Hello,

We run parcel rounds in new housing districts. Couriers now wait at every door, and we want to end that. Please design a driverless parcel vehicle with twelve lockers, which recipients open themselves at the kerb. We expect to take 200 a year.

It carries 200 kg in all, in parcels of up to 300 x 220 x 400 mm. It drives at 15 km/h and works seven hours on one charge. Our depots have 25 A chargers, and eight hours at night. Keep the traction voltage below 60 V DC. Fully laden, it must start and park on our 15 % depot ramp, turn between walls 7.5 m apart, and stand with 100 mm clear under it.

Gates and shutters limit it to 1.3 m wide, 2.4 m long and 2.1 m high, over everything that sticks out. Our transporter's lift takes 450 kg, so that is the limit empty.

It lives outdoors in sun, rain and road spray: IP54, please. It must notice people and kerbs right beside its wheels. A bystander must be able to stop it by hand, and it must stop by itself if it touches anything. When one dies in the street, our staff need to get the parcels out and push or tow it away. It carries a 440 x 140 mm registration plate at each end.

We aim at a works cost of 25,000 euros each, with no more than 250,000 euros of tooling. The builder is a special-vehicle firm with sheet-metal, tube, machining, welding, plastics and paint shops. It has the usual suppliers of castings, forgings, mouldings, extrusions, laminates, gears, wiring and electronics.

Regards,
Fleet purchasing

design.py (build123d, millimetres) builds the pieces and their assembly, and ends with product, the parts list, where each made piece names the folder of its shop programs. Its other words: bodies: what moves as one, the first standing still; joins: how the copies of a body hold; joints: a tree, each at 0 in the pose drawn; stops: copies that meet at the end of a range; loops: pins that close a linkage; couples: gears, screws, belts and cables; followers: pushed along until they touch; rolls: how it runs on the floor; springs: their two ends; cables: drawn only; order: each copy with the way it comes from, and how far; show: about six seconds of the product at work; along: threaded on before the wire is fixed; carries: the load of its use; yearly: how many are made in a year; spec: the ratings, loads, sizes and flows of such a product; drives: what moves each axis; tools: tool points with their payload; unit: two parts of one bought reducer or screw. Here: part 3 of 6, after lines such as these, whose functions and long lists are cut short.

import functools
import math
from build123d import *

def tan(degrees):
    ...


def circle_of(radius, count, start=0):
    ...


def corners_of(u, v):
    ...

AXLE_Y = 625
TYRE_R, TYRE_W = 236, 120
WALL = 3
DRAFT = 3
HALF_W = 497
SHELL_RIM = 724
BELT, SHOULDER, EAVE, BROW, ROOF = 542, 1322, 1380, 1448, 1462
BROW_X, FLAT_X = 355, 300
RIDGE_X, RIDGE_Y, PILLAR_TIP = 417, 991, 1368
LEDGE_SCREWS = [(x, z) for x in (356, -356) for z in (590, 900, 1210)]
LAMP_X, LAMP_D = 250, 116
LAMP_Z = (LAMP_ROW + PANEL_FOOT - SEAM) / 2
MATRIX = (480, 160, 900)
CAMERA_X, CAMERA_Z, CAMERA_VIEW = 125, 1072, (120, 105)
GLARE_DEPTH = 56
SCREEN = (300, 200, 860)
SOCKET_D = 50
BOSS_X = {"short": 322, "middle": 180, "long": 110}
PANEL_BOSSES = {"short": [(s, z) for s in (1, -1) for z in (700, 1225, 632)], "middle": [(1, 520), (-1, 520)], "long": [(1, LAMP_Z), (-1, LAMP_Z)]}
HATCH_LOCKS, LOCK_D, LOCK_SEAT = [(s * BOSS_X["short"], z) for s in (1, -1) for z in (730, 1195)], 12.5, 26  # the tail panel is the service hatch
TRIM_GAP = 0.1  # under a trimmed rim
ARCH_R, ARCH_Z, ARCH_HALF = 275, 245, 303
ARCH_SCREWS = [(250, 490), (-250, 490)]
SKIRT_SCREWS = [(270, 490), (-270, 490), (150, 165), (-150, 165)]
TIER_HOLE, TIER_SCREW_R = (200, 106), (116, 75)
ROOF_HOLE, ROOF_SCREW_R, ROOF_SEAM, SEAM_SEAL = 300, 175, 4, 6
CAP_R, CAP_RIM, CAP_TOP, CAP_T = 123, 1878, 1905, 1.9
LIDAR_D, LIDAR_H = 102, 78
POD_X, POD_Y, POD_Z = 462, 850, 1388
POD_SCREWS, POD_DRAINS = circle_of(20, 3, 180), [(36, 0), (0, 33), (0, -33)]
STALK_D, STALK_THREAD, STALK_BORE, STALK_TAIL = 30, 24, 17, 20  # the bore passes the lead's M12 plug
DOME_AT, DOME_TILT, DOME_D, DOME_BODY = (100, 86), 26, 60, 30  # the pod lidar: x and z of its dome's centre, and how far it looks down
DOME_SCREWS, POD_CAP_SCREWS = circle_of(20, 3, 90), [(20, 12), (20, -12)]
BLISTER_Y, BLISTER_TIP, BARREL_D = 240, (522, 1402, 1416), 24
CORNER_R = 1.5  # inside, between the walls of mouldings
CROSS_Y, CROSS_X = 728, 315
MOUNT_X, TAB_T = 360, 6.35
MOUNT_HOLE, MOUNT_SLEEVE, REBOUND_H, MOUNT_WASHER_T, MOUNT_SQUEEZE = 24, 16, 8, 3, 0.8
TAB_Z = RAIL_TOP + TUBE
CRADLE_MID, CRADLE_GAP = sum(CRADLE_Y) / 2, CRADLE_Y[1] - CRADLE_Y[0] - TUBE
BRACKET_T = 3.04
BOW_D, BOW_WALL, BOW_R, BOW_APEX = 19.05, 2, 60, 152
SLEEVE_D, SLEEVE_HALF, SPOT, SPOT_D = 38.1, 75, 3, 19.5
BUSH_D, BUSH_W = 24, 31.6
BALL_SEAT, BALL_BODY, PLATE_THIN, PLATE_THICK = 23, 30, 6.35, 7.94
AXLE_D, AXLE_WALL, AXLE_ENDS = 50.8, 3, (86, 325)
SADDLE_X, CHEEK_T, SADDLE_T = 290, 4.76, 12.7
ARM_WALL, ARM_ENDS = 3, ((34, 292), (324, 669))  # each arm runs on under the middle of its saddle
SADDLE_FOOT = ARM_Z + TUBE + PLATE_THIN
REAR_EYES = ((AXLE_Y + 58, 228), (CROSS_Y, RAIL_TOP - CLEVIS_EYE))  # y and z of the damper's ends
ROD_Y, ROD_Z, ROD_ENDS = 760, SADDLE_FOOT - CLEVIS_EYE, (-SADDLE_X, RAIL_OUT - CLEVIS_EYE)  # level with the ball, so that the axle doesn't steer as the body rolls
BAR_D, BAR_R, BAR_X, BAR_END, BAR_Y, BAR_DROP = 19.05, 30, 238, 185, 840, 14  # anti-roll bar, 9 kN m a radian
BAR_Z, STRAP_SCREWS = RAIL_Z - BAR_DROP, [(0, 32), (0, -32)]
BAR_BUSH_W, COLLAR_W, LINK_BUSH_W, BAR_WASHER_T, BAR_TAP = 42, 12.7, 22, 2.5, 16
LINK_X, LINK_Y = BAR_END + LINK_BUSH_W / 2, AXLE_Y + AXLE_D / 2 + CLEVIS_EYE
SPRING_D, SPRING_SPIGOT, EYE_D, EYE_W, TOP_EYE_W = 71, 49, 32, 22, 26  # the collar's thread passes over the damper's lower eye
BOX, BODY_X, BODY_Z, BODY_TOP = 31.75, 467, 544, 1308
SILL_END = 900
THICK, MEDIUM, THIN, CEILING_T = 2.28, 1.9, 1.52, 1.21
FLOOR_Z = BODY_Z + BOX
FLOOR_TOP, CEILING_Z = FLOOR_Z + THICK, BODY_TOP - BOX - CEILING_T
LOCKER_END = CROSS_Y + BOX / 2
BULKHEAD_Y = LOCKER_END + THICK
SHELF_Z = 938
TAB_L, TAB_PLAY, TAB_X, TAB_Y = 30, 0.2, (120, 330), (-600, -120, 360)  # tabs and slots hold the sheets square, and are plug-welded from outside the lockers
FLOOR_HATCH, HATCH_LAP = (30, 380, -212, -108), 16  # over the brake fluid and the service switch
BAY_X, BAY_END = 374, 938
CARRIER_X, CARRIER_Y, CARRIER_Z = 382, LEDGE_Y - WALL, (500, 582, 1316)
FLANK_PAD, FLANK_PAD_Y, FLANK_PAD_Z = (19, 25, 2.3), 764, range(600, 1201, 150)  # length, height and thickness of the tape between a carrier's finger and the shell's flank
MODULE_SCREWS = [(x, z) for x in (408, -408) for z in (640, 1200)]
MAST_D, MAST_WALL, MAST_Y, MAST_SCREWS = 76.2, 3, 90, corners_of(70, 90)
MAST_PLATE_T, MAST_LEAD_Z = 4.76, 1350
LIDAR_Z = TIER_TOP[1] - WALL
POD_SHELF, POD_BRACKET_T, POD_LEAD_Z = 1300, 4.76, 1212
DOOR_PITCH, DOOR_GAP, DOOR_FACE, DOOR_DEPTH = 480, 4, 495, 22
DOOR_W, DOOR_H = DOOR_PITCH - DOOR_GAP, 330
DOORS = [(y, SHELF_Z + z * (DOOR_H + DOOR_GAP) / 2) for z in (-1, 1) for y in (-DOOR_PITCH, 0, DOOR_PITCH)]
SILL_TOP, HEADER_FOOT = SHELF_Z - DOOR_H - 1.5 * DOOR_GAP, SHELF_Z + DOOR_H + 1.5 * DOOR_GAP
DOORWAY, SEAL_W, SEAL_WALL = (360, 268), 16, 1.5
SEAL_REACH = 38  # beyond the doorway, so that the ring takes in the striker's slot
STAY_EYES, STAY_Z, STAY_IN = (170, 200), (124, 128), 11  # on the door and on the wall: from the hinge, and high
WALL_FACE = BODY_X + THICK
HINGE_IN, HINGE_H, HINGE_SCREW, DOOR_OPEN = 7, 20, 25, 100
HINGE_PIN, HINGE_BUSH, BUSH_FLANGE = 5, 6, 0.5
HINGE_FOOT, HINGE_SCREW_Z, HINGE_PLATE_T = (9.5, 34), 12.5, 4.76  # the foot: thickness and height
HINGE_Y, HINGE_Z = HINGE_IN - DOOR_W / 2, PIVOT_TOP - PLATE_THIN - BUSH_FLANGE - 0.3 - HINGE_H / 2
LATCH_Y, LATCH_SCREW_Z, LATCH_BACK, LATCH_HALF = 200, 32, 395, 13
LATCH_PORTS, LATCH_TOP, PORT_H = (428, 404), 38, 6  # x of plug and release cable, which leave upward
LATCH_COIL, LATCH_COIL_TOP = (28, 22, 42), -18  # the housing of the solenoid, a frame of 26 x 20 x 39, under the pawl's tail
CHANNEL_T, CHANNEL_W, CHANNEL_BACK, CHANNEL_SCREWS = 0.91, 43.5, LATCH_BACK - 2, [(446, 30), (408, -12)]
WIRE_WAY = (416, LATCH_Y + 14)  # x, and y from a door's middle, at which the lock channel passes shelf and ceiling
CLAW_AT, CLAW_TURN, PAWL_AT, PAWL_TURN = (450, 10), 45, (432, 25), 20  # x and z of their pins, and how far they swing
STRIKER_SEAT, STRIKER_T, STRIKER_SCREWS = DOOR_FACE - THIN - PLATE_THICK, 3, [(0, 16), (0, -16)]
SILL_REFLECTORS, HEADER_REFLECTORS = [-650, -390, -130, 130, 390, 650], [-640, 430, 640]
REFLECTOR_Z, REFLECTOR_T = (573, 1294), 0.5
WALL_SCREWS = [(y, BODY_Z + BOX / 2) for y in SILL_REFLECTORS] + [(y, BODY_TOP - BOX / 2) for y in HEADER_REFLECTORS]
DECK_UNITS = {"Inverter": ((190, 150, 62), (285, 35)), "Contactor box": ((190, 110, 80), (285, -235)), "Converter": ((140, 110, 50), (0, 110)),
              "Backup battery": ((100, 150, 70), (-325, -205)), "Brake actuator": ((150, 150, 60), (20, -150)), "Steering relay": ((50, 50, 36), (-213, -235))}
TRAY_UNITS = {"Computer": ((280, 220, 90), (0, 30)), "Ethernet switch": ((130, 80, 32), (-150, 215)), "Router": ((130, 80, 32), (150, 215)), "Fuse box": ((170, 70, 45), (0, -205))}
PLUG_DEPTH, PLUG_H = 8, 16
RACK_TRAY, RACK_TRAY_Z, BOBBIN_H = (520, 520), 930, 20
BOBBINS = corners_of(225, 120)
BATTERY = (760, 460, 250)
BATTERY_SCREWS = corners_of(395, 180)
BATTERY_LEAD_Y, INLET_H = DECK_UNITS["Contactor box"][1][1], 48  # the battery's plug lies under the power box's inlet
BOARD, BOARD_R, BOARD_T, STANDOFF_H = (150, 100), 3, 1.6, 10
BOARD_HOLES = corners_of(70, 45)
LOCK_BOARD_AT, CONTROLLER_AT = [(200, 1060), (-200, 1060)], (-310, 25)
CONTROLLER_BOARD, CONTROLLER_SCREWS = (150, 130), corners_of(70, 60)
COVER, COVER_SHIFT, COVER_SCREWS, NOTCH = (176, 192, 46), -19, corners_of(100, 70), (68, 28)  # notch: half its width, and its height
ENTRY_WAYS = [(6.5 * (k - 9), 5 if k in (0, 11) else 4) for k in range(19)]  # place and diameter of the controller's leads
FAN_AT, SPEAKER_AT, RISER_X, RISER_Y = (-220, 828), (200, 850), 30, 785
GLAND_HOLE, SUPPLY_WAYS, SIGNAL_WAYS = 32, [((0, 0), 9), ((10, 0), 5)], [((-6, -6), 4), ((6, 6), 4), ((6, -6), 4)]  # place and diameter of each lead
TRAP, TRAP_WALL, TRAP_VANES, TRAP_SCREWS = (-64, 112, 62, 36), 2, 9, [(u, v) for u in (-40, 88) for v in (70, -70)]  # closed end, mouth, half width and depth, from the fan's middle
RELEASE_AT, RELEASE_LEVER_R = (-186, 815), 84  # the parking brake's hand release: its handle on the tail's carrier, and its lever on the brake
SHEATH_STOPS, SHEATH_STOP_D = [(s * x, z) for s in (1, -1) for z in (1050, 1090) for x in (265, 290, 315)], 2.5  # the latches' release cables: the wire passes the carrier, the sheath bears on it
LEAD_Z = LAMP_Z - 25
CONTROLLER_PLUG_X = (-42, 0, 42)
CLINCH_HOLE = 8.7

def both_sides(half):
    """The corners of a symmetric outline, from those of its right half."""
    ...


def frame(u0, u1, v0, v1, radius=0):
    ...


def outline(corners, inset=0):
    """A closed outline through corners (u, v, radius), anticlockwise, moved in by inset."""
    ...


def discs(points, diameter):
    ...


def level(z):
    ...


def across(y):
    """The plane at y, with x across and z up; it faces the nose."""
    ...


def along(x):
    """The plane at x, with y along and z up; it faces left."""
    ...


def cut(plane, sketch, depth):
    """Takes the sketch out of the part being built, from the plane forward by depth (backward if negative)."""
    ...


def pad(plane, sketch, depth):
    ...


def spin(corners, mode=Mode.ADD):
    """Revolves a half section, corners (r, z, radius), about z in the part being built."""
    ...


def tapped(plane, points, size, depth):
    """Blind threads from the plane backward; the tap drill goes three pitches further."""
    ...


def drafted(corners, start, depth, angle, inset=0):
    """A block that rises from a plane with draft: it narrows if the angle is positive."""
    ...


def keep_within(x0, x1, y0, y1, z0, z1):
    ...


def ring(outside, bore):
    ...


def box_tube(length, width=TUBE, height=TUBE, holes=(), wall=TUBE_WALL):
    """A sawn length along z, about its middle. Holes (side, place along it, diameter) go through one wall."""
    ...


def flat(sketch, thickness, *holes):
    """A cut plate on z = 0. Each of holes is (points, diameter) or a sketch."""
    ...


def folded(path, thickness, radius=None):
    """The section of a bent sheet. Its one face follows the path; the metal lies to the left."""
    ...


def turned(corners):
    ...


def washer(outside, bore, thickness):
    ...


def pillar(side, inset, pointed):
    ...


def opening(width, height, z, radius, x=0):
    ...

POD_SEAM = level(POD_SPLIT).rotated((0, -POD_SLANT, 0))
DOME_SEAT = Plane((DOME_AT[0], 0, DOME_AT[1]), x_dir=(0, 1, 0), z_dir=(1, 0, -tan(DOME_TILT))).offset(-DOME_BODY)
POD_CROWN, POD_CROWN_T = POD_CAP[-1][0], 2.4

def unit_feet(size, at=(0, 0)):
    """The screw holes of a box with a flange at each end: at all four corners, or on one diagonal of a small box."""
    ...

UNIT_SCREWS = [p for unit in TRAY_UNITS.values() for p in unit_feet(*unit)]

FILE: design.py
def make_saddle_cheek():
    eye = (REAR_EYES[0][0] - AXLE_Y, REAR_EYES[0][1] - TYRE_R)
    foot = SADDLE_FOOT + SADDLE_T - TYRE_R
    return flat(outline([(-46, foot), (52, foot), (78, -20, 10), (74, 8, 12), (38, 9, 10), (24, 36, 22), (-38, 36, 30)]), CHEEK_T, ([(0, 0)], AXLE_D + 0.2), ([eye], 10.3))


SADDLE_SCREWS, SADDLE_HALF = [(0, 58), (0, -58)], 73  # one screw on each side of the arm


def saddle_pad(back):
    return flat(outline(frame(-27, 27, -SADDLE_HALF, back, 12)), SADDLE_T, (SADDLE_SCREWS, 10))


def make_saddle_pad():
    return saddle_pad(SADDLE_HALF)


def make_long_saddle_pad():
    """It reaches back to the lateral rod's clevis."""
    return saddle_pad(ROD_Y - AXLE_Y + 25)


def make_trailing_arm():
    return box_tube(round(math.dist(*ARM_ENDS)), wall=ARM_WALL)


def make_arm_end_plate():
    return flat(outline([(-58, -30, 10), (-16, -SADDLE_HALF, 10), (17, -SADDLE_HALF, 10), (64, 35, 6), (16, SADDLE_HALF, 10), (-17, SADDLE_HALF, 10)]), PLATE_THIN, (SADDLE_SCREWS, 11))


def make_yoke_plate():
    return flat(outline(both_sides([(18, -28, 18), (104, 80, 8), (60, 108, 8)])), PLATE_THIN, ([(0, 0)], BALL_BODY))


def make_lateral_rod():
    return washer(BOW_D, BOW_D - 2 * BOW_WALL, ROD_ENDS[1] - ROD_ENDS[0] - SLEEVE_D + 2 * SPOT)


def make_rod_eye():
    r = SLEEVE_D / 2
    with BuildPart() as eye:
        spin([(12.5, -11.5), (r - 0.5, -11.5), (r, -11), (r, 11), (r - 0.5, 11.5), (12.5, 11.5), (BUSH_D / 2, 11), (BUSH_D / 2, -11)])
        cut(along(r - SPOT), discs([(0, 0)], SPOT_D), SPOT)
    return eye.part


BAR_ARM = BAR_Y - LINK_Y


def make_anti_roll_bar():
    """Along x; its arms point to -y, and their ends turn inward into the links."""
    with BuildPart() as bar:
        with BuildLine() as path:
            FilletPolyline((BAR_END, -BAR_ARM), (BAR_X, -BAR_ARM), (BAR_X, 0), (-BAR_X, 0), (-BAR_X, -BAR_ARM), (-BAR_END, -BAR_ARM), radius=BAR_R)
        sweep(along(BAR_END) * discs([(-BAR_ARM, 0)], BAR_D), path.wire())
        for side in (1, -1):
            tapped(Plane((side * BAR_END, -BAR_ARM, 0), z_dir=(-side, 0, 0)), [(0, 0)], 8, BAR_TAP)
    return bar.part


def bar_bush_section(grow=0):
    r = BAR_D / 2 + 6.5 + grow
    return outline([(-r, -r, r - 0.5), (r, -r, r - 0.5), (r, BAR_DROP), (-r, BAR_DROP)])


def make_bar_bush():
    """A lip on each side of the strap keeps it in."""
    with BuildPart() as bush:
        pad(along(-BAR_BUSH_W / 2), bar_bush_section(2.5), BAR_BUSH_W)
        cut(along(-14), bar_bush_section(3) - bar_bush_section(), 28)
        cut(along(-BAR_BUSH_W / 2), discs([(0, 0)], BAR_D), BAR_BUSH_W)
    return bush.part


def make_bar_strap():
    """Its feet lie on the heads of the rivet nuts."""
    with BuildPart() as strap:
        pad(along(-14), bar_bush_section(3) + opening(88, 4, BAR_DROP - 2, 0) - bar_bush_section(), 28)
        split(bisect_by=level(BAR_DROP - 1), keep=Keep.BOTTOM)
        cut(level(BAR_DROP - 4), discs(STRAP_SCREWS, 9), 3)
    return strap.part


def make_bar_collar():  # its two halves and their screws are drawn as one ring
    """One is clamped on the bar inside each bush, so that the bar can't walk."""
    return washer(2 * BAR_D, BAR_D, COLLAR_W)


def make_bar_link():
    """Along z from the lower eye; the axis of both eyes is x."""
    top = BAR_Z - TYRE_R
    with BuildPart() as link:
        pad(Plane.XY, discs([(0, 0)], 10), top)
        pad(along(-EYE_W / 2), discs([(0, 0)], EYE_D), EYE_W)
        pad(along(2 - LINK_BUSH_W / 2), discs([(0, top)], 38), LINK_BUSH_W - 4)
        cut(along(-EYE_W / 2), discs([(0, 0)], BUSH_D) + discs([(0, top)], 32), EYE_W)
    return link.part


def make_link_bush():
    half = LINK_BUSH_W / 2
    return turned([(9.25, -half), (14, -half), (16, 2 - half), (16, half - 2), (14, half), (9.25, half)])


MOTOR_L, BRAKE_L = 170, 48


def make_motor_stator():
    """From its flange along z: spigot 30, four holes on 144."""
    with BuildPart() as motor:
        pad(Plane.XY, outline(frame(-62, 62, -62, 62, 11)), 12)
        spin([(0, -5), (14.97, -5), (14.97, 0), (58, 0), (58, MOTOR_L), (0, MOTOR_L)])
        with BuildSketch(level(20)):
            for quarter in range(4):
                with PolarLocations(60, 5, 90 * quarter - 24, 48, endpoint=True):
                    Rectangle(12, 4)
        extrude(amount=MOTOR_L - 30)
        pad(along(-88), opening(60, 70, 110, 6), 32)
        spin([(0, -5), (12.1, -5), (12.1, 40), (34.5, 40), (34.5, 150), (12.1, 150), (12.1, MOTOR_L), (0, MOTOR_L)], Mode.SUBTRACT)
        cut(Plane.XY, discs(circle_of(72, 4, 45), 9), 12)
    return motor.part


def make_motor_rotor():
    with BuildPart() as rotor:
        spin([(7.01, 2), (12, 2), (12, 40.2), (34, 40.2), (34, 149.8), (12, 149.8), (12, MOTOR_L + 30), (0, MOTOR_L + 30), (0, 36), (7.01, 36)])
        cut(level(2), outline(frame(0, 9.3, -2.5, 2.5)), 34)
    return rotor.part


def make_parking_brake():
    """With its release lever, and the stop for the sheath of the cable that pulls it."""
    with BuildPart() as brake:
        spin([(12.1, 0), (58, 0), (58, BRAKE_L - 8), (48, BRAKE_L), (0, BRAKE_L), (0, 31), (12.1, 31)])
        pad(across(RELEASE_LEVER_R + 6), opening(12, 6, 24, 2) + opening(12, 4, 3, 1), RELEASE_LEVER_R - 50)
        cut(Plane.XY, discs([(0, RELEASE_LEVER_R)], 5), 6)
    return brake.part


def make_release_handle():
    """It frees the parking brake only while it is held out, and springs back when let go."""
    with BuildPart() as handle:
        spin([(0, -40), (4.5, -40), (4.5, -14), (6, -14), (6, 0), (10, 0), (10, 5), (4, 5), (4, 44), (0, 44)])
        pad(across(30), discs([(0, 46)], 16), 60)
    return handle.part


# Body frame and lockers

def alloy_tube(length, holes=()):
    return box_tube(length, BOX, BOX, holes)


def make_sill_rail():
    return alloy_tube(2 * SILL_END, [((1, 0), -y, 3.9) for y in SILL_REFLECTORS])


def make_top_rail():
    return alloy_tube(2 * LOCKER_END, [((1, 0), -y, 3.9) for y in HEADER_REFLECTORS])


def make_floor_tube():
    return alloy_tube(2 * (BODY_X - BOX), [((0, -1), x, 13) for x in (MOUNT_X, -MOUNT_X)])


def make_top_tube():
    return alloy_tube(2 * (BODY_X - BOX))


def make_mast_tube():
    return alloy_tube(2 * (BODY_X - BOX), [((0, 1), x, 11) for x, _ in MAST_SCREWS[:2]])


def make_corner_post():
    return alloy_tube(BODY_TOP - BOX - FLOOR_Z)


def make_skirt_hanger():
    arches = [(y, ARCH_Z) for y in (AXLE_Y, -AXLE_Y)]
    screws = [(y + u, v) for y, _ in arches for u, v in ARCH_SCREWS] + SKIRT_SCREWS[:2]
    return flat(outline(frame(-SILL_END, SILL_END, 465, BODY_Z)), THICK, (arches, 2 * ARCH_R + 6), (screws, 3.9), *[opening(200, 44, 502, 20, y) for y in (120, -120)])


def make_body_mount():
    """It carries the body on the tab, and its neck lines the tab's hole. The bolt is tight on the sleeve, which squeezes it and the rebound cushion."""
    bore, neck, gap = MOUNT_SLEEVE / 2, MOUNT_HOLE / 2, BODY_Z - TAB_Z - TAB_T
    return turned([(bore, -TAB_T), (neck, -TAB_T), (neck, 0), (25, 0), (25, gap + MOUNT_SQUEEZE), (9, gap + MOUNT_SQUEEZE), (9, gap - 1), (bore, gap - 1)])


def deck_corners(end):
    """The whole outline of floor or ceiling, notched for the corner posts."""
    post_x, post_y = BODY_X - BOX - 0.3, CROSS_Y - BOX / 2 - 0.3
    half = [(BODY_X, post_y), (post_x, post_y), (post_x, LOCKER_END)] + end
    return both_sides([(x, -y, *r) for x, y, *r in reversed(half)] + half)


FAN_SCREWS = [(FAN_AT[0] + u, FAN_AT[1] + v) for u, v in corners_of(52.5, 52.5)[::2]]
INTAKE_SCREWS = [(FAN_AT[0] + u, FAN_AT[1] + v) for u, v in TRAP_SCREWS]
SPEAKER_SCREWS = [(SPEAKER_AT[0] + u, SPEAKER_AT[1]) for u in (48, -48)]


SPINE_TABS = TAB_Y + tuple(-y for y in TAB_Y)
HATCH_SCREWS = [(x, y) for x in (FLOOR_HATCH[0] + 30, FLOOR_HATCH[1] - 30) for y in (FLOOR_HATCH[2] - HATCH_LAP / 2, FLOOR_HATCH[3] + HATCH_LAP / 2)]


def oblongs(points, width, height):
    with BuildSketch() as sketch:
        with Locations(*points):
            Rectangle(width, height)
    return sketch.sketch


def tab_slots():
    """In floor and ceiling, for the spine and the partitions."""
    length, width = TAB_L + 2 * TAB_PLAY, THIN + 2 * TAB_PLAY
    return oblongs([(0, y) for y in SPINE_TABS], width, length) + oblongs([p for x in TAB_X for p in corners_of(x, DOOR_PITCH / 2)], length, width)


def tabbed(u0, u1, tabs):
    """A wall from floor to ceiling, with tabs through both."""
    foot, top = FLOOR_Z, CEILING_Z + CEILING_T
    return outline(frame(u0, u1, FLOOR_TOP, CEILING_Z)) + oblongs([(u, (foot + top) / 2) for u in tabs], TAB_L, top - foot)


def make_floor():
    grille = [(SPEAKER_AT[0] + u, SPEAKER_AT[1] + v) for u in range(-30, 31, 15) for v in range(-30, 31, 15) if abs(u * v) < 900]
    glands = [(RISER_X, RISER_Y), (-RISER_X, RISER_Y)]
    return flat(outline(deck_corners([(BAY_X, LOCKER_END), (BAY_X, BAY_END, 6)])), THICK, (grille, 11), ([FAN_AT], 114), (glands, GLAND_HOLE), (FAN_SCREWS + SPEAKER_SCREWS + INTAKE_SCREWS, 3.4),
                tab_slots(), outline(frame(*FLOOR_HATCH, 12)), (HATCH_SCREWS, 3.9))


def make_floor_hatch():  # it lies on sealing tape, which isn't drawn
    return flat(outline(frame(*FLOOR_HATCH, 4), -HATCH_LAP), THICK, (HATCH_SCREWS, 5.5))


def make_bay_seal():  # its lip stands 4 further out when free; it is drawn as fitted
    """Round the floor of nose or tail bay, against the carrier; the lip passes over the heads of the screws."""
    room = lambda x, y: outline([(-x, -y, 3), (x, -y, 3), (x, -BULKHEAD_Y), (-x, -BULKHEAD_Y)])
    with BuildPart() as strip:
        pad(level(FLOOR_TOP), room(BAY_X - 1, BAY_END - 1), 5)
        pad(level(FLOOR_TOP + 5), room(CARRIER_X - THICK + 0.5, CARRIER_Y - THICK + 0.5), 12)
        cut(level(FLOOR_TOP), room(BAY_X - 12, BAY_END - 12), 17)
    return strip.part


WIRE_WAYS = [(s * WIRE_WAY[0], s * (y + WIRE_WAY[1])) for s in (1, -1) for y, _ in DOORS[:3]]


def make_ceiling():
    return flat(outline(deck_corners([])), CEILING_T, tab_slots(), (WIRE_WAYS, 20))


def shelf_slots(places):
    return oblongs([(u, SHELF_Z) for u in places], TAB_L + 2 * TAB_PLAY, MEDIUM + 2 * TAB_PLAY)


def make_spine():
    return flat(tabbed(-LOCKER_END, LOCKER_END, SPINE_TABS), THIN, shelf_slots(SPINE_TABS))


SLOT_X = BODY_X / 2


def make_partition():
    slot = outline(frame(SLOT_X, BODY_X + 1, SHELF_Z - MEDIUM / 2 - 0.1, SHELF_Z + MEDIUM / 2 + 0.1))
    return flat(tabbed(THIN / 2, BODY_X, TAB_X), THIN, slot)


def make_shelf():
    top, post_y = SHELF_Z + MEDIUM / 2, CROSS_Y - BOX / 2 - 0.3
    edge = BODY_X - 2 * MEDIUM
    with BuildPart() as shelf:
        pad(level(top - MEDIUM), outline(frame(THIN / 2, edge, -post_y, post_y)), MEDIUM)
        pad(level(top - MEDIUM), outline(frame(THIN / 2, BODY_X - BOX - 0.3, -LOCKER_END, LOCKER_END)), MEDIUM)
        pad(level(top - MEDIUM), oblongs([(THIN / 2, y) for y in TAB_Y], 2 * THIN, TAB_L) + oblongs([(x, 0) for x in TAB_X], TAB_L, 2 * BULKHEAD_Y), MEDIUM)
        for y, _ in DOORS[:3]:
            pad(across(y + DOORWAY[0] / 2), folded([(BODY_X, top - 22), (BODY_X, top), (edge - 1, top)], MEDIUM), DOORWAY[0])
            cut(level(top - MEDIUM), outline(frame(WIRE_WAY[0] - 10, BODY_X + 10, y + WIRE_WAY[1] - 8, y + WIRE_WAY[1] + 8, 6)), MEDIUM)
        for y in (DOOR_PITCH / 2, -DOOR_PITCH / 2):
            cut(level(top - MEDIUM), outline(frame(0, SLOT_X, y - THIN / 2 - 0.1, y + THIN / 2 + 0.1)), MEDIUM)
    return shelf.part


def bulkhead(*holes):
    return flat(outline(frame(-BODY_X, BODY_X, FLOOR_TOP, BODY_TOP)), THICK, (MODULE_SCREWS, 7), shelf_slots([s * x for x in TAB_X for s in (1, -1)]), *holes)


LOCK_BOARD_HOLES = [(x + u, z + v) for x, z in LOCK_BOARD_AT for u, v in BOARD_HOLES]

def make_nose_bulkhead():
    return bulkhead((LOCK_BOARD_HOLES, 4.2))


def make_tail_bulkhead():
    return bulkhead(([(u, RACK_TRAY_Z + v) for u, v in BOBBINS], 7))


def make_roof_bow():
    foot, top = CEILING_Z + CEILING_T, ROOF - WALL
    with BuildPart() as bow:
        pad(along(-260), folded([(60, top), (-30, top), (-30, foot), (0, foot)], THIN), 520)
        cut(across(0), discs([(x, 1350) for x in (-170, 0, 170)], 90), 40)
    return bow.part


MAST_FOOT = BODY_TOP + 1 + MAST_PLATE_T
MAST_TOP = LIDAR_Z - MAST_PLATE_T
LIDAR_SCREWS = circle_of(45, 3)
IMU, IMU_AT = (50, 44, 26), (0, -74)


def make_mast():
    with BuildPart() as mast:
        pad(level(MAST_FOOT), ring(MAST_D, MAST_D - 2 * MAST_WALL), MAST_TOP - MAST_FOOT)
        cut(across(MAST_D / 2), discs([(0, MAST_LEAD_Z)], 25), 12)
    return mast.part


def make_mast_foot():
    return flat(outline(frame(-90, 90, -108, 108, 12)), MAST_PLATE_T, (MAST_SCREWS, 9), ([(0, 0)], 40), (unit_feet(IMU, IMU_AT), 4))


def mast_ring(screw_radius):
    return flat(ring(2 * screw_radius + 30, MAST_D + 0.3), THICK, (circle_of(screw_radius, 4, 45), 3.9))


def make_roof_ring():
    return mast_ring(ROOF_SCREW_R)


def make_tier_ring():
    return mast_ring(TIER_SCREW_R[0])


def make_lidar_plate():
    return flat(ring(2 * TIER_SCREW_R[1] + 30, 30), MAST_PLATE_T, (circle_of(TIER_SCREW_R[1], 4, 45), 4.3), (LIDAR_SCREWS, 4.5))


def make_cap_spacer():
    height = CAP_TOP - CAP_T - LIDAR_Z - LIDAR_H
    return turned([(3.3, 0), (24.9, 0), (25.4, 0.5), (25.4, height - 0.5), (24.9, height), (3.3, height)])


# Side wall and doors, as on the left side; a door is drawn about its middle

HINGES = [(y + HINGE_Y + HINGE_SCREW, z + s * HINGE_Z) for y, z in DOORS for s in (1, -1)]
HINGE_SCREWS = [(y, z + s * HINGE_SCREW_Z) for y, z in HINGES for s in (1, -1)]
LATCHES = [(y + LATCH_Y, z) for y, z in DOORS]
LATCH_SCREWS = [(y, z + s * LATCH_SCREW_Z) for y, z in LATCHES for s in (1, -1)]
WALL_HALF = SHELL_RIM - 2


def make_side_wall():
    eyes = [(y + HINGE_Y + STAY_EYES[1], z + STAY_Z[1]) for y, z in DOORS]
    doorways = [opening(*DOORWAY, z, 16, y) - outline([(u - 10, v - 7, 8), (u + 10, v - 7, 8), (u + 34, v + 8), (u - 34, v + 8)]) for (y, z), (u, v) in zip(DOORS, eyes)]
    slots = [opening(22, 6, z, 1, y) for y, z in LATCHES]
    return flat(outline(frame(-WALL_HALF, WALL_HALF, BELT, BODY_TOP)), THICK, *doorways, *slots, (eyes, 4), (HINGE_SCREWS + LATCH_SCREWS, 4.5), (HINGES, 3.2), (WALL_SCREWS, 5.5))


def make_sill():
    with BuildPart() as sill:
        pad(across(WALL_HALF), folded([(WALL_FACE, BELT), (DOOR_FACE, BELT), (DOOR_FACE, SILL_TOP), (WALL_FACE, SILL_TOP)], THIN), 2 * WALL_HALF)
        cut(along(DOOR_FACE), discs(WALL_SCREWS[:6], 12), -THIN)
    return sill.part


def make_header():
    slope = Vector(BROW_X - HALF_W, BROW - SHOULDER).normalized()
    start = Vector(HALF_W, SHOULDER) + Vector(-slope.Y, slope.X) * WALL
    knee = start + slope * ((DOOR_FACE - start.X) / slope.X)
    lap = start + slope * ((EAVE + 16 - start.Y) / slope.Y)
    with BuildPart() as header:
        pad(across(WALL_HALF), folded([(WALL_FACE, HEADER_FOOT), (DOOR_FACE, HEADER_FOOT), (knee.X, knee.Y), (lap.X, lap.Y)], THIN), 2 * WALL_HALF)
        cut(along(DOOR_FACE), discs(WALL_SCREWS[6:], 12), -THIN)
    return header.part


def make_door():
    back, bend = DOOR_FACE - DOOR_DEPTH, 2 * THIN
    w, h = DOOR_W / 2, DOOR_H / 2
    with BuildPart() as door:
        pad(across(w - bend), folded([(back, -h), (DOOR_FACE, -h), (DOOR_FACE, h), (back, h)], THIN), 2 * (w - bend))
        pad(level(bend - h), folded([(back, -w), (DOOR_FACE, -w), (DOOR_FACE, w), (back, w)], THIN), 2 * (h - bend))
    return door.part


def make_pivot_block():
    """About the hinge's pin; it fills a corner of the door, and is welded to its rim."""
    wall, back = HINGE_IN - THIN, HINGE_IN - DOOR_DEPTH
    return flat(outline([(back, -wall), (wall, -wall, 2), (wall, 25), (back + 10, 25), (back, 8)]), PLATE_THIN, ([(0, 0)], HINGE_BUSH))


def make_hinge_bush():
    bore, r = HINGE_PIN / 2 + 0.03, HINGE_BUSH / 2
    return turned([(bore, -BUSH_FLANGE), (5, -BUSH_FLANGE), (5, 0), (r, 0), (r, 5.5), (bore, 5.5)])


def make_door_hinge():
    """About its pin, with x outward and y along the door. The door's edge meets its neck when the door stands open."""
    seat = WALL_FACE - DOOR_FACE + HINGE_IN
    neck = Vector(HINGE_IN - DOOR_DEPTH, THIN - HINGE_IN).rotate(Axis.Z, -DOOR_OPEN).X
    with BuildPart() as hinge:
        pad(level(-HINGE_H / 2), outline([(seat, HINGE_SCREW - 6), (neck, HINGE_SCREW - 6), (neck, 0), (4.5, 0), (4.5, HINGE_SCREW + 6, 4), (seat, HINGE_SCREW + 6)]), HINGE_H)
        pad(level(-HINGE_H / 2), discs([(0, 0)], 9), HINGE_H)
        pad(level(-HINGE_H / 2 - 6.5), discs([(0, 0)], HINGE_PIN), HINGE_H + 13)
        pad(along(seat), opening(12, HINGE_FOOT[1], 0, 2, HINGE_SCREW), HINGE_FOOT[0])
        pad(along(seat), discs([(HINGE_SCREW, 0)], 3), -2)
        cut(along(seat), discs([(HINGE_SCREW, HINGE_SCREW_Z), (HINGE_SCREW, -HINGE_SCREW_Z)], 4), HINGE_FOOT[0])
    return hinge.part


def make_hinge_plate():
    """Bonded inside the wall, about the middle of the hinge's foot. It reaches back under the pin, and toward the middle of the door."""
    return flat(outline(frame(-HINGE_SCREW, 22, -41, 19, 5)), HINGE_PLATE_T, ([(0, HINGE_SCREW_Z), (0, -HINGE_SCREW_Z)], 4.8))


def make_door_seal():  # 30 high when free and 24 when fitted; it is drawn as fitted
    height, inside = DOOR_FACE - THIN - WALL_FACE + 0.5, frame(-DOORWAY[0] / 2, DOORWAY[0] / 2 + SEAL_REACH, -DOORWAY[1] / 2, DOORWAY[1] / 2, 16)

    def bulb(inset):
        with BuildPart() as body:
            pad(along(WALL_FACE + inset), outline(inside, inset - SEAL_W), height - 2 * inset)
            cut(along(WALL_FACE), outline(inside, -inset), height)
            fillet(body.faces().sort_by(Axis.X)[-1].edges(), 7 - inset)
        return body.part

    with BuildPart() as seal:
        add(bulb(0))
        add(bulb(SEAL_WALL), mode=Mode.SUBTRACT)
    return seal.part


def make_stay_angle():
    """It spreads the pull of the door's stay rope over the door's skin."""
    face, y, z = DOOR_FACE - THIN, HINGE_Y + STAY_EYES[0], STAY_Z[0]
    with BuildPart() as angle:
        pad(across(y + 100), folded([(face, z - 18), (face, z), (face - STAY_IN - 7, z)], THICK), 200)
        cut(level(z), discs([(face - STAY_IN, y)], 4), -THICK)
    return angle.part


def make_striker_pad():
    return flat(opening(30, 56, 0, 4), PLATE_THICK, (STRIKER_SCREWS, 4))


def make_striker():
    """A loop of steel wire on a foot, whose wide holes let it be set to the latch."""
    foot = STRIKER_SEAT - STRIKER_T
    with BuildPart() as striker:
        with BuildLine() as path:
            FilletPolyline((foot, -6.5), (CLAW_AT[0], -6.5), (CLAW_AT[0], 6.5), (foot, 6.5), radius=3)
        sweep(along(foot) * discs([(-6.5, 0)], 4), path.wire())
        pad(along(foot), opening(22, 44, 0, 4) - discs(STRIKER_SCREWS, 5), STRIKER_T)
    return striker.part


def about_claw(corners):
    return outline([(CLAW_AT[0] + u, CLAW_AT[1] + v) for u, v in corners])


def make_latch_case():
    """The solenoid, the springs of claw and pawl and the door switch stay undrawn inside."""
    room = about_claw([(-7.05, -19), (12.4, -19), (12.4, 6), (4, 24), (-51, 24), (-51, 2.8), (-9, 2.8), (-9, -8), (-7.05, -16)])
    with BuildPart() as case:
        pad(along(BODY_X), opening(2 * LATCH_HALF, 2 * LATCH_TOP, 0, 2), -9)
        pad(along(BODY_X), opening(14, 58, 9, 2), LATCH_BACK - BODY_X)
        pad(level(LATCH_COIL_TOP), opening(*LATCH_COIL[:2], 0, 2, LATCH_BACK + LATCH_COIL[0] / 2), -LATCH_COIL[2])
        pad(level(LATCH_TOP), opening(12, 9, 0, 1, LATCH_PORTS[0]) + discs([(LATCH_PORTS[1], 0)], 7), PORT_H)
        pad(across(0), discs(CHANNEL_SCREWS, 9), LATCH_HALF)
        cut(across(-LATCH_HALF), discs(CHANNEL_SCREWS, 4), -9)
        cut(along(BODY_X), opening(22, 5.2, 0, 1), -21)
        cut(across(1.7), room - discs([CLAW_AT, PAWL_AT], 4), 3.4)
        cut(along(BODY_X), discs([(0, LATCH_SCREW_Z), (0, -LATCH_SCREW_Z)], 4), -9)
    return case.part


def make_latch_claw():
    """The striker pushes its long prong, and the short one closes behind; the tooth on top bears on the pawl."""
    corners = [(-2.02, -7), (2.3, -7), (2.3, -12.8), (6, -11.5), (8.5, -4), (7, 5), (2.8, 15.8), (-2, 15.9), (-2, 9), (-8, 3), (-7, -16), (-2.02, -18)]
    with BuildPart() as claw:
        pad(across(1.5), about_claw(corners) - discs([CLAW_AT], 4.1), 3)
    return claw.part


def make_latch_pawl():
    """The claw's load runs through its pin, so the solenoid on its tail of 30 works only against friction: it frees a pull of 110 N on the striker, and of 220 N at its peak."""
    corners = [(-2.3, 12.5), (-2.2, 16.5), (-18, 18.5), (-48, 17), (-48, 13), (-18, 11.5), (-13.5, 14.3), (-9, 14.3), (-4, 12.5)]
    with BuildPart() as pawl:
        pad(across(1.5), about_claw(corners) - discs([PAWL_AT], 4.1), 3)
    return pawl.part


def make_lock_channel():
    """It shuts latch, leads and release cables in against the side wall, from the locker's top to its bottom; its short leg lies along the partition or meets the corner post."""
    edge, back, far = BODY_X - 0.5, CHANNEL_BACK, CHANNEL_W - LATCH_HALF
    with BuildPart() as channel:
        pad(level(-DOOR_H / 2), folded([(edge, -LATCH_HALF), (back, -LATCH_HALF), (back, far), (BODY_X - BOX + 2, far)], CHANNEL_T), DOOR_H)
        cut(across(-LATCH_HALF), discs(CHANNEL_SCREWS, 4.5), CHANNEL_T)
    return channel.part


def reflector(length, height):
    return flat(opening(length, height, 0, 2), REFLECTOR_T)


def make_pillar_reflector():
    with BuildPart() as tape:
        add(pillar(1, -REFLECTOR_T - 0.1, False))
        add(pillar(1, -0.1, False), mode=Mode.SUBTRACT)
        keep_within(RIDGE_X + 8, 600, -1100, -941, REFLECTOR_Z[0] - 24, REFLECTOR_Z[0] + 24)
    return tape.part


def on_flank(side, ahead, z):
    """The plane of an end shell's drafted side; it faces outward."""
    lean = tan(DRAFT - 1)
    return Plane((side * (HALF_W + TRIM_GAP / 2 - (ahead - SHELL_RIM) * lean), -ahead, z), x_dir=(side * lean, 1, 0), z_dir=(side, -lean, 0))


# End modules, as at the nose

LAMP_SCREWS = [(s * (LAMP_X + u), LAMP_Z + s * v) for s in (1, -1) for u, v in circle_of(40, 3)]
DISPLAY_SCREWS = corners_of(130, 55)
CAMERA_SCREWS = [(x + u, CAMERA_Z) for x in (CAMERA_X, -CAMERA_X) for u in (14, -14)]
BOSS_SCREWS = {kind: [(s * BOSS_X[kind], z) for s, z in places] for kind, places in PANEL_BOSSES.items()}
TAIL_SHORT_BOSSES = BOSS_SCREWS["short"][2::3]
SOCKET_SCREWS = [(18, LAMP_Z), (-18, LAMP_Z)]
END_LEADS = [[(LAMP_X, LEAD_Z), (-LAMP_X, LEAD_Z), (CAMERA_X, CAMERA_Z), (-CAMERA_X, CAMERA_Z)] + own for own in ([(0, MATRIX[2])], [(0, SCREEN[2]), (0, LAMP_Z - 15)])]


def flank_pad_seat(side, z):
    return on_flank(side, FLANK_PAD_Y, z).offset(-TRIM_GAP / 2 - WALL - FLANK_PAD[2])


def make_flank_pad():
    """Its outer liner is pulled out from behind once the shell is screwed on. It lets the shell grow with heat."""
    return flat(opening(*FLANK_PAD[:2], 0, 0), FLANK_PAD[2])


def carrier_finger(side):
    """The section of a finger that runs on from the carrier's flange, and holds the shell's flank near its rim."""
    root, inside = -BULKHEAD_Y - THICK, flank_pad_seat(side, 0).offset(-THICK)
    corner, tip = (Axis(inside.origin, inside.x_dir).intersect(across(y)) for y in (root, -FLANK_PAD_Y - FLANK_PAD[0] / 2 - 2))
    return folded([(side * (CARRIER_X + 10), root), (corner.X, corner.Y), (tip.X, tip.Y)][::side], THICK)


def make_carrier():
    inner, web = -BULKHEAD_Y, -CARRIER_Y
    path = [(-430, inner - THICK), (-CARRIER_X, inner - THICK), (-CARRIER_X, web), (CARRIER_X, web), (CARRIER_X, inner - THICK), (430, inner - THICK)]
    displays = [(u, z + v) for z in (MATRIX[2], SCREEN[2]) for u, v in DISPLAY_SCREWS]
    with BuildPart() as carrier:
        pad(level(CARRIER_Z[1]), folded(path, THICK), CARRIER_Z[2] - CARRIER_Z[1])
        for side in (1, -1):
            for z in FLANK_PAD_Z:
                pad(level(z - FLANK_PAD[1] / 2), carrier_finger(side), FLANK_PAD[1])
        pad(across(web + THICK), outline(frame(-360, 360, CARRIER_Z[0], CARRIER_Z[1] + 20, 10)), THICK)
        for sketch in (discs(LEDGE_SCREWS, 3.9), discs(sum(BOSS_SCREWS.values(), []), 5.5), discs(HATCH_LOCKS, CLINCH_HOLE), discs(LAMP_SCREWS + displays + CAMERA_SCREWS + SOCKET_SCREWS, 4.5), discs(END_LEADS[0] + END_LEADS[1][4:], 16),
                       discs([RELEASE_AT], 12.5), discs(SHEATH_STOPS, SHEATH_STOP_D), opening(520, 100, 725, 20), opening(600, 70, 1165, 20), opening(90, 230, 900, 20, 260), opening(90, 230, 900, 20, -260),
                       opening(380, 50, 1010, 20), *[opening(w, h, z, 20, s * x) for s in (1, -1) for w, h, z, x in ((210, 56, 1258, 190), (90, 60, 892, 62))]):
            cut(across(web + THICK), sketch, THICK)
        cut(across(inner), discs(MODULE_SCREWS, CLINCH_HOLE), THICK)
        cut(along(-400), discs([(-POD_Y, POD_LEAD_Z)], 20), 800)
    return carrier.part


HOOD_LIDAR = Plane((0, -995, 1357), x_dir=(1, 0, 0), z_dir=(0, -tan(10), 1))
HOOD_LIDAR_SCREWS = [(30, 0), (-30, 0)]


def make_lidar_bracket():
    back = 2 * THICK - CARRIER_Y
    height = lambda y: HOOD_LIDAR.origin.Z + (y - HOOD_LIDAR.origin.Y) * tan(10)
    with BuildPart() as bracket:
        pad(along(-52), folded([(back, 1270), (back, height(back)), (-1018, height(-1018))], THICK), 104)
        cut(HOOD_LIDAR, discs(HOOD_LIDAR_SCREWS, 4.5), -THICK)
    return bracket.part


def make_hood_lidar():
    with BuildPart() as lidar:
        pad(Plane.XY, opening(97, 64, 0, 5), 62)
        cut(across(-32), opening(60, 44, 31, 6), -1)
        pad(across(32), discs([(0, 35)], 14), -10)
        cut(Plane.XY, discs(HOOD_LIDAR_SCREWS, 4), 9)
    return lidar.part


def make_pod_bracket():
    with BuildPart() as bracket:
        pad(across(60), folded([(CARRIER_X, POD_SHELF - 70), (CARRIER_X, POD_SHELF), (POD_X + 23, POD_SHELF)][::-1], POD_BRACKET_T, 7.5), 120)
        cut(level(POD_SHELF), discs([(POD_X, 0)], STALK_THREAD + 0.4), -POD_BRACKET_T)
    return bracket.part


def make_pod_stalk():
    seat, r, crest, bore = POD_SHELF - POD_Z, STALK_D / 2, STALK_THREAD / 2, STALK_BORE / 2
    end = seat - STALK_TAIL
    with BuildPart() as stalk:
        spin([(bore, end), (crest - 1, end), (crest, end + 1), (crest, seat - 3), (crest - 1, seat - 3), (crest - 1, seat), (r, seat), (r, -6), (25.4, -6), (25.4, 0), (bore, 0)])
        cut(level(-6), discs(POD_SCREWS, 4.5), 6)
    return stalk.part


def make_pod_frame():
    """It stands on the cup's floor, holds the lidar with its dome out of the cup's side, and takes the cap's screws."""
    under_cap = Plane(POD_SEAM.location * POD_CROWN.offset(-POD_CROWN_T).location)
    slope = Axis(DOME_SEAT.origin, DOME_SEAT.y_dir)
    path = [Vector(-28, 0, WALL), slope.intersect(level(WALL)), slope.position + slope.direction * 40, *(under_cap.from_local_coords((u, 0, 0)) for u in (36, 10))]
    with BuildPart() as bracket:
        pad(across(24), folded([(p.X, p.Z) for p in path[:2]] + [tuple(slope.position + slope.direction * 28)[::2]], BRACKET_T, 4), 48)
        pad(across(18), folded([(p.X, p.Z) for p in path], BRACKET_T, 4), 36)
        cut(level(WALL), discs(POD_SCREWS, 4) + discs([(0, 0)], STALK_THREAD), BRACKET_T)
        cut(DOME_SEAT, discs(DOME_SCREWS, 4.5) + discs([(0, 0)], STALK_BORE + 1), -BRACKET_T)
        cut(under_cap, discs(POD_CAP_SCREWS, 4), -BRACKET_T)
    return bracket.part


def make_pod_lidar():
    """It sees the half space ahead of its dome's centre: the flank, the wheels and the road right beside them."""
    r = DOME_D / 2
    with BuildPart() as lidar:
        spin([(0, -14), (6, -14), (6, 0), (r, 0), (r, DOME_BODY), (0, DOME_BODY)])
        with Locations((0, 0, DOME_BODY)):
            Sphere(r - 6)
        cut(Plane.XY, discs(DOME_SCREWS, 4), 9)
    return lidar.part


def make_top_lidar():
    r = LIDAR_D / 2
    with BuildPart() as lidar:
        spin([(0, 0), (r, 0), (r, 20), (r - 2, 22), (r - 2, 62), (r, 64), (r, LIDAR_H), (0, LIDAR_H), (0, 64), (r - 5, 64), (r - 5, 20), (6.05, 20), (6.05, 10), (0, 10)])
        cut(Plane.XY, discs(LIDAR_SCREWS, 4), 9)
        cut(level(LIDAR_H), discs([(0, 0)], 6), -12)
    return lidar.part


def make_lidar_rotor():
    with BuildPart() as rotor:
        spin([(0, 10.1), (6, 10.1), (6, 20.5), (44, 20.5), (44, 63.8), (0, 63.8)])
        cut(along(30), opening(60, 30, 42, 4), 20)
    return rotor.part


LAMP_DEPTH = 54


def make_lamp_body():
    r = LAMP_D / 2
    with BuildPart() as lamp:
        spin([(0, 0), (r - 8, 0), (r - 2, 20), (r - 2, LAMP_DEPTH - 4), (r - 8, LAMP_DEPTH + 2), (41, LAMP_DEPTH + 2), (40, LAMP_DEPTH - 4), (0, LAMP_DEPTH - 4)])
        cut(Plane.XY, discs(circle_of(40, 3), 4), 9)
    return lamp.part


def make_lamp_lens():
    return turned([(0, 0), (40, 0), (40, 3), (24, 9, 60), (0, 10)])


def make_led_matrix():
    with BuildPart() as display:
        pad(Plane.XY, discs(DISPLAY_SCREWS, 12), 28)
        pad(level(28), opening(*MATRIX[:2], 0, 3), 22)
        pad(level(28), opening(24, 12, 0, 1), -12)
        cut(Plane.XY, discs(DISPLAY_SCREWS, 4), 9)
    return display.part


def make_pickup_screen():
    with BuildPart() as screen:
        pad(Plane.XY, discs(DISPLAY_SCREWS, 12), 40)
        pad(level(40), opening(*SCREEN[:2], 0, 10), 46)
        cut(level(86), opening(SCREEN[0] - 36, SCREEN[1] - 36, 0, 3), -1)
        pad(level(40), opening(24, 12, 0, 1), -12)
        cut(Plane.XY, discs(DISPLAY_SCREWS, 4), 9)
    return screen.part


def glare_hood_room():
    with BuildPart() as room:
        loft([level(2) * opening(48, 48, 0, 6), level(GLARE_DEPTH) * opening(CAMERA_VIEW[0] + 1, CAMERA_VIEW[1] + 1, 0, 12)])
        fillet(room.faces().sort_by(Axis.Z)[0].edges(), CORNER_R)
        pad(Plane.XY, discs([(14, 0), (-14, 0)], 4.5) + discs([(0, 0)], 16), 2)
    return room.part


def make_glare_hood():
    with BuildPart() as hood:
        loft([opening(50, 50, 0, 8), level(GLARE_DEPTH) * opening(CAMERA_VIEW[0] + 6, CAMERA_VIEW[1] + 6, 0, 14)])
        fillet(hood.faces().sort_by(Axis.Z)[0].edges(), CORNER_R + 2)
        add(glare_hood_room(), mode=Mode.SUBTRACT)
    return hood.part


def make_camera():
    with BuildPart() as camera:
        pad(Plane.XY, opening(38, 38, 0, 5), 26)
        spin([(0, 26), (13, 26), (13, 46), (10, 46), (6, 48), (0, 49)])
        cut(Plane.XY, discs([(14, 0), (-14, 0)], 4), 9)
    return camera.part


def make_side_camera():
    return turned([(0, -20), (BARREL_D / 2 - 0.1, -20), (BARREL_D / 2 - 0.1, 0), (17, 0), (17, 4), (16, 17, 12), (0, 17)])


def make_sonar(flange):
    """It snaps into a hole of 20 in a wall of 3."""
    with BuildPart() as sonar:
        spin([(0, -24), (9, -24), (9, -8), (10.4, -WALL - 0.1), (9.9, -WALL - 0.1), (9.9, 0), (0, 0)])
        with BuildSketch():
            Ellipse(*flange)
        extrude(amount=3)
        pad(level(3), discs([(0, 0)], 15), 1.5)
    return sonar.part


def make_stop_button():
    return turned([(0, -44), (9.5, -44), (9.5, -16), (11, -16), (11, 0), (15, 0), (15, 8), (8, 8), (8, 14), (20, 14), (20, 24, 7), (0, 26)])


def make_key_switch():
    with BuildPart() as switch:
        spin([(0, -44), (9.5, -44), (9.5, -16), (11, -16), (11, 0), (15, 0), (15, 4), (10, 8), (0, 8)])
        cut(level(8), opening(2, 9, 0, 0), -12)
    return switch.part


def make_charge_socket():
    with BuildPart() as socket:
        spin([(0, 0), (SOCKET_D / 2, 0), (SOCKET_D / 2, 88), (SOCKET_D / 2 - 3, 91), (0, 91)])
        pad(level(91), opening(26, 6, 0, 2), 5)
        cut(Plane.XY, discs([(x, 0) for x, _ in SOCKET_SCREWS], 4), 9)
    return socket.part


# Electrics

def electric_box(size, fins=0, hole=7):
    """A bought unit with a flange at each end, a row of sealed plugs on its other two sides, and fins if it gives off heat."""
    w, l, h = size
    with BuildPart() as box:
        pad(Plane.XY, opening(w + 32, l, 0, 5), 3)
        pad(Plane.XY, opening(w, l, 0, 6), h)
        pad(across(l / 2 + PLUG_DEPTH), opening(w * 0.7, 16, PLUG_H, 3), l + 2 * PLUG_DEPTH)
        if fins:
            with BuildSketch(level(h)):
                with GridLocations(w / (fins + 1), 1, fins, 1):
                    Rectangle(w / (fins + 1) - 4, l)
            extrude(amount=-14, mode=Mode.SUBTRACT)
        cut(Plane.XY, discs(unit_feet(size), hole), 3)
    return box.part


def make_contactor_box():
    size = DECK_UNITS["Contactor box"][0]
    with BuildPart() as unit:
        add(electric_box(size))
        pad(level(size[2]), discs([(0, 36)], 34), 8)
        pad(level(size[2] + 8), opening(44, 10, 36, 3), 14)
        pad(along(size[0] / 2), opening(62, 16, INLET_H, 3), PLUG_DEPTH)
    return unit.part


def make_brake_actuator():
    size = DECK_UNITS["Brake actuator"][0]
    with BuildPart() as unit:
        add(electric_box((size[0], size[1], 30)))
        pad(across(70), discs([(-36, 52)], 66), 130)
        pad(across(70), discs([(36, 44)], 40), 150)
        pad(level(60), opening(54, 84, -10, 10, 36), 44)
        pad(level(104), discs([(36, -10)], 34), 10)
    return unit.part


def make_battery():
    w, l, h = BATTERY
    with BuildPart() as pack:
        pad(Plane.XY, opening(w, l, 0, 10), h)
        with Locations(*BATTERY_SCREWS):
            Box(32, 40, 20, align=(Align.CENTER, Align.CENTER, Align.MIN))
        pad(along(w / 2), opening(70, 40, h - 50, 6, BATTERY_LEAD_Y - CRADLE_MID), 30)
        cut(Plane.XY, discs(BATTERY_SCREWS, 8), 17)
    return pack.part


def make_electronics_tray():
    w, h = RACK_TRAY
    with BuildPart() as tray:
        pad(across(h / 2 + 10), folded([(-w / 2, 20), (-w / 2, 0), (w / 2, 0), (w / 2, 20)], THICK), h - 10)
        cut(Plane.XY, discs(BOBBINS, 7), THICK)
        cut(Plane.XY, discs(UNIT_SCREWS, CLINCH_HOLE), THICK)
        for (width, length, _), (u, v) in TRAY_UNITS.values():
            cut(Plane.XY, opening(width - 40, length - 40, v, 12, u), THICK)
    return tray.part


def make_bobbin():
    with BuildPart() as bobbin:
        spin([(0, 0), (12.5, 0), (12.5, 2), (11, BOBBIN_H / 2), (12.5, BOBBIN_H - 2), (12.5, BOBBIN_H), (0, BOBBIN_H)])
        cut(Plane.XY, discs([(0, 0)], 6), 9)
        cut(level(BOBBIN_H), discs([(0, 0)], 6), -9)
    return bobbin.part


def make_lock_board():
    return flat(opening(*BOARD, 0, BOARD_R), BOARD_T, (BOARD_HOLES, 3.2))


def make_chassis_controller():
    pegs = [(x + s * 11.35, 4.18 - CONTROLLER_BOARD[1] / 2) for x in CONTROLLER_PLUG_X for s in (1, -1)]
    return flat(opening(*CONTROLLER_BOARD, 0, BOARD_R), BOARD_T, (CONTROLLER_SCREWS, 3.2), (pegs, 3))


COVER_RIM = frame(-COVER[0] / 2, COVER[0] / 2, -COVER[1] / 2, COVER[1] / 2, 10)


def cover_body(inset):
    with BuildPart() as body:
        add(drafted(COVER_RIM, Plane.XY, COVER[2] - inset, DRAFT, inset))
        fillet(body.faces().sort_by(Axis.Z)[-1].edges(), 4 - inset)
    return body.part


def cover_outside():
    """With its flange, and the step over the gasket."""
    with BuildPart() as body:
        add(cover_body(0))
        pad(Plane.XY, opening(COVER[0] + 40, COVER[1] + 16, 0, 10), 3)
        pad(Plane.XY, outline(COVER_RIM, -6), 4.5)
        step = body.faces().filter_by(Plane.XY).sort_by(Axis.Z)[-2]
        fillet(step.inner_wires()[0].edges(), CORNER_R)
    return body.part


def cover_notch(grow=0):
    return outline(both_sides([(NOTCH[0] + grow, 0), (NOTCH[0] - 2 + grow, NOTCH[1] + grow, 5)]))


def cover_room():
    """The inside, with the rebate for the gasket and the notch for the cable entry."""
    with BuildPart() as room:
        add(cover_outside())
        extrude(across(0) * cover_notch(), COVER[1], mode=Mode.INTERSECT)
        add(cover_body(2.5))
        pad(Plane.XY, outline(COVER_RIM, -3.5), 2)
    return room.part


def make_controller_cover():
    with BuildPart() as cover:
        add(cover_outside())
        add(cover_room(), mode=Mode.SUBTRACT)
        cut(Plane.XY, discs(COVER_SCREWS, 7), 3)
    return cover.part


def make_cover_gasket():
    """The cover squeezes it from 3 to 2; its ends meet the cable entry."""
    with BuildPart() as strip:
        pad(Plane.XY, outline(COVER_RIM, -3) - outline(COVER_RIM, 2.5), 3)
        cut(across(0), cover_notch(1), COVER[1])
    return strip.part


def make_cable_entry():
    """Each lead is pressed in through a slit, and the cover's notch squeezes the block round them all."""
    with BuildPart() as block:
        pad(across(6 - COVER[1] / 2), cover_notch(1), 12)
        for u, d in ENTRY_WAYS:
            cut(across(6 - COVER[1] / 2), discs([(u, PLUG_H)], d), 12)
    return block.part


def make_fan():
    with BuildPart() as fan:
        pad(Plane.XY, opening(120, 120, 0, 6), 25)
        cut(level(2), ring(114, 44), 23)
        with BuildSketch():
            with PolarLocations(40, 7):
                Circle(15)
        extrude(amount=2, mode=Mode.SUBTRACT)
        with BuildSketch(level(23)):
            with GridLocations(9, 1, 13, 1):
                Rectangle(2, 116)
        extrude(amount=2)
        cut(Plane.XY, discs(corners_of(52.5, 52.5), 4.5), 25)
    return fan.part


def make_speaker():
    with BuildPart() as speaker:
        pad(Plane.XY, opening(112, 92, 0, 30), 3)
        spin([(0, 0), (42, 0), (42, 6), (22, 28), (22, 44), (0, 44)])
        spin([(0, 0), (39, 0), (12, 20), (0, 16)], Mode.SUBTRACT)
        cut(Plane.XY, discs([(48, 0), (-48, 0)], 4.5), 3)
    return speaker.part


def cable_bush(hole, reach=THICK):
    """It lines a hole in a sheet; the flange stands on z = 0."""
    r = hole / 2
    return turned([(r - 1.5, -reach), (r, -reach), (r, 0), (r + 2, 0), (r + 2, 1.5), (r - 1.5, 1.5)])


def floor_gland(ways):
    """It fills its hole, and each lead is pressed in through a slit to a way that grips it all round."""
    r = GLAND_HOLE / 2
    with BuildPart() as gland:
        spin([(0, -6), (r - 1, -6), (r, -THICK), (r, 0), (r + 3, 0), (r + 3, 4), (0, 4)])
        for place, d in ways:
            cut(level(-6), discs([place], d), 10)
    return gland.part


def make_intake_trap():
    """Under the fan: shut toward road and wheel, open toward the vehicle's middle through hooked vanes that throw the spray out of the air."""
    end, mouth, half, depth = TRAP
    pitch = 2 * (half - TRAP_WALL) / TRAP_VANES
    with BuildPart() as trap:
        pad(level(-depth), outline([(end, -half, 12), (mouth, -half), (mouth, half), (end, half, 12)]), depth)
        pad(level(-depth), oblongs(TRAP_SCREWS, 16, 18), depth)
        room = outline(frame(end, mouth + 20, -half, half, 12), TRAP_WALL)
        for k in range(TRAP_VANES + 1):
            v = (k - 0.5) * pitch - half
            room -= outline([(mouth - 44, v), (mouth - 22, v + pitch + 2), (mouth, v), (mouth, v + 2), (mouth - 22, v + pitch + 4), (mouth - 44, v + 2)])
        cut(level(TRAP_WALL - depth), room, depth)
        cut(level(-depth), discs([(end + 10, 50), (end + 10, -50)], 4), TRAP_WALL)  # drains, outside the fan's hole
        cut(level(-depth), discs(TRAP_SCREWS, 4.8), depth)
    return trap.part


def make_antenna():
    return turned([(0, 0), (32, 0), (32, 12), (20, 22, 10), (0, 22)])


# Where the pieces go

def facing(point, way):
    return Plane(point, z_dir=way).location


def on(plane, points, flip=False):
    """Places at points of a plane; a screw's head stands toward the plane's front, or its back if flipped."""
    return [plane.location * Pos(u, v) * Rot(180 * flip, 0, 0) for u, v in points]


def within(frames, places):
    return [f * p for f in frames for p in places]


def at(shape, places):
    return [place * shape for place in places]


def lying(start, end):
    """The place of a length that is drawn along z about its middle."""
    start, end = Vector(start), Vector(end)
    return Plane((start + end) / 2, x_dir=Vector(0, 0, 1).cross(end - start), z_dir=end - start).location


TURNS = [Location(), Rot(0, 0, 180)]  # nose and tail, or left and right
TAIL_END = TURNS[1:]
SIDES = (1, -1)
FLIP = Rot(180, 0, 0)
CORNERS = [Pos(0, -AXLE_Y, 0) * turn for turn in TURNS]
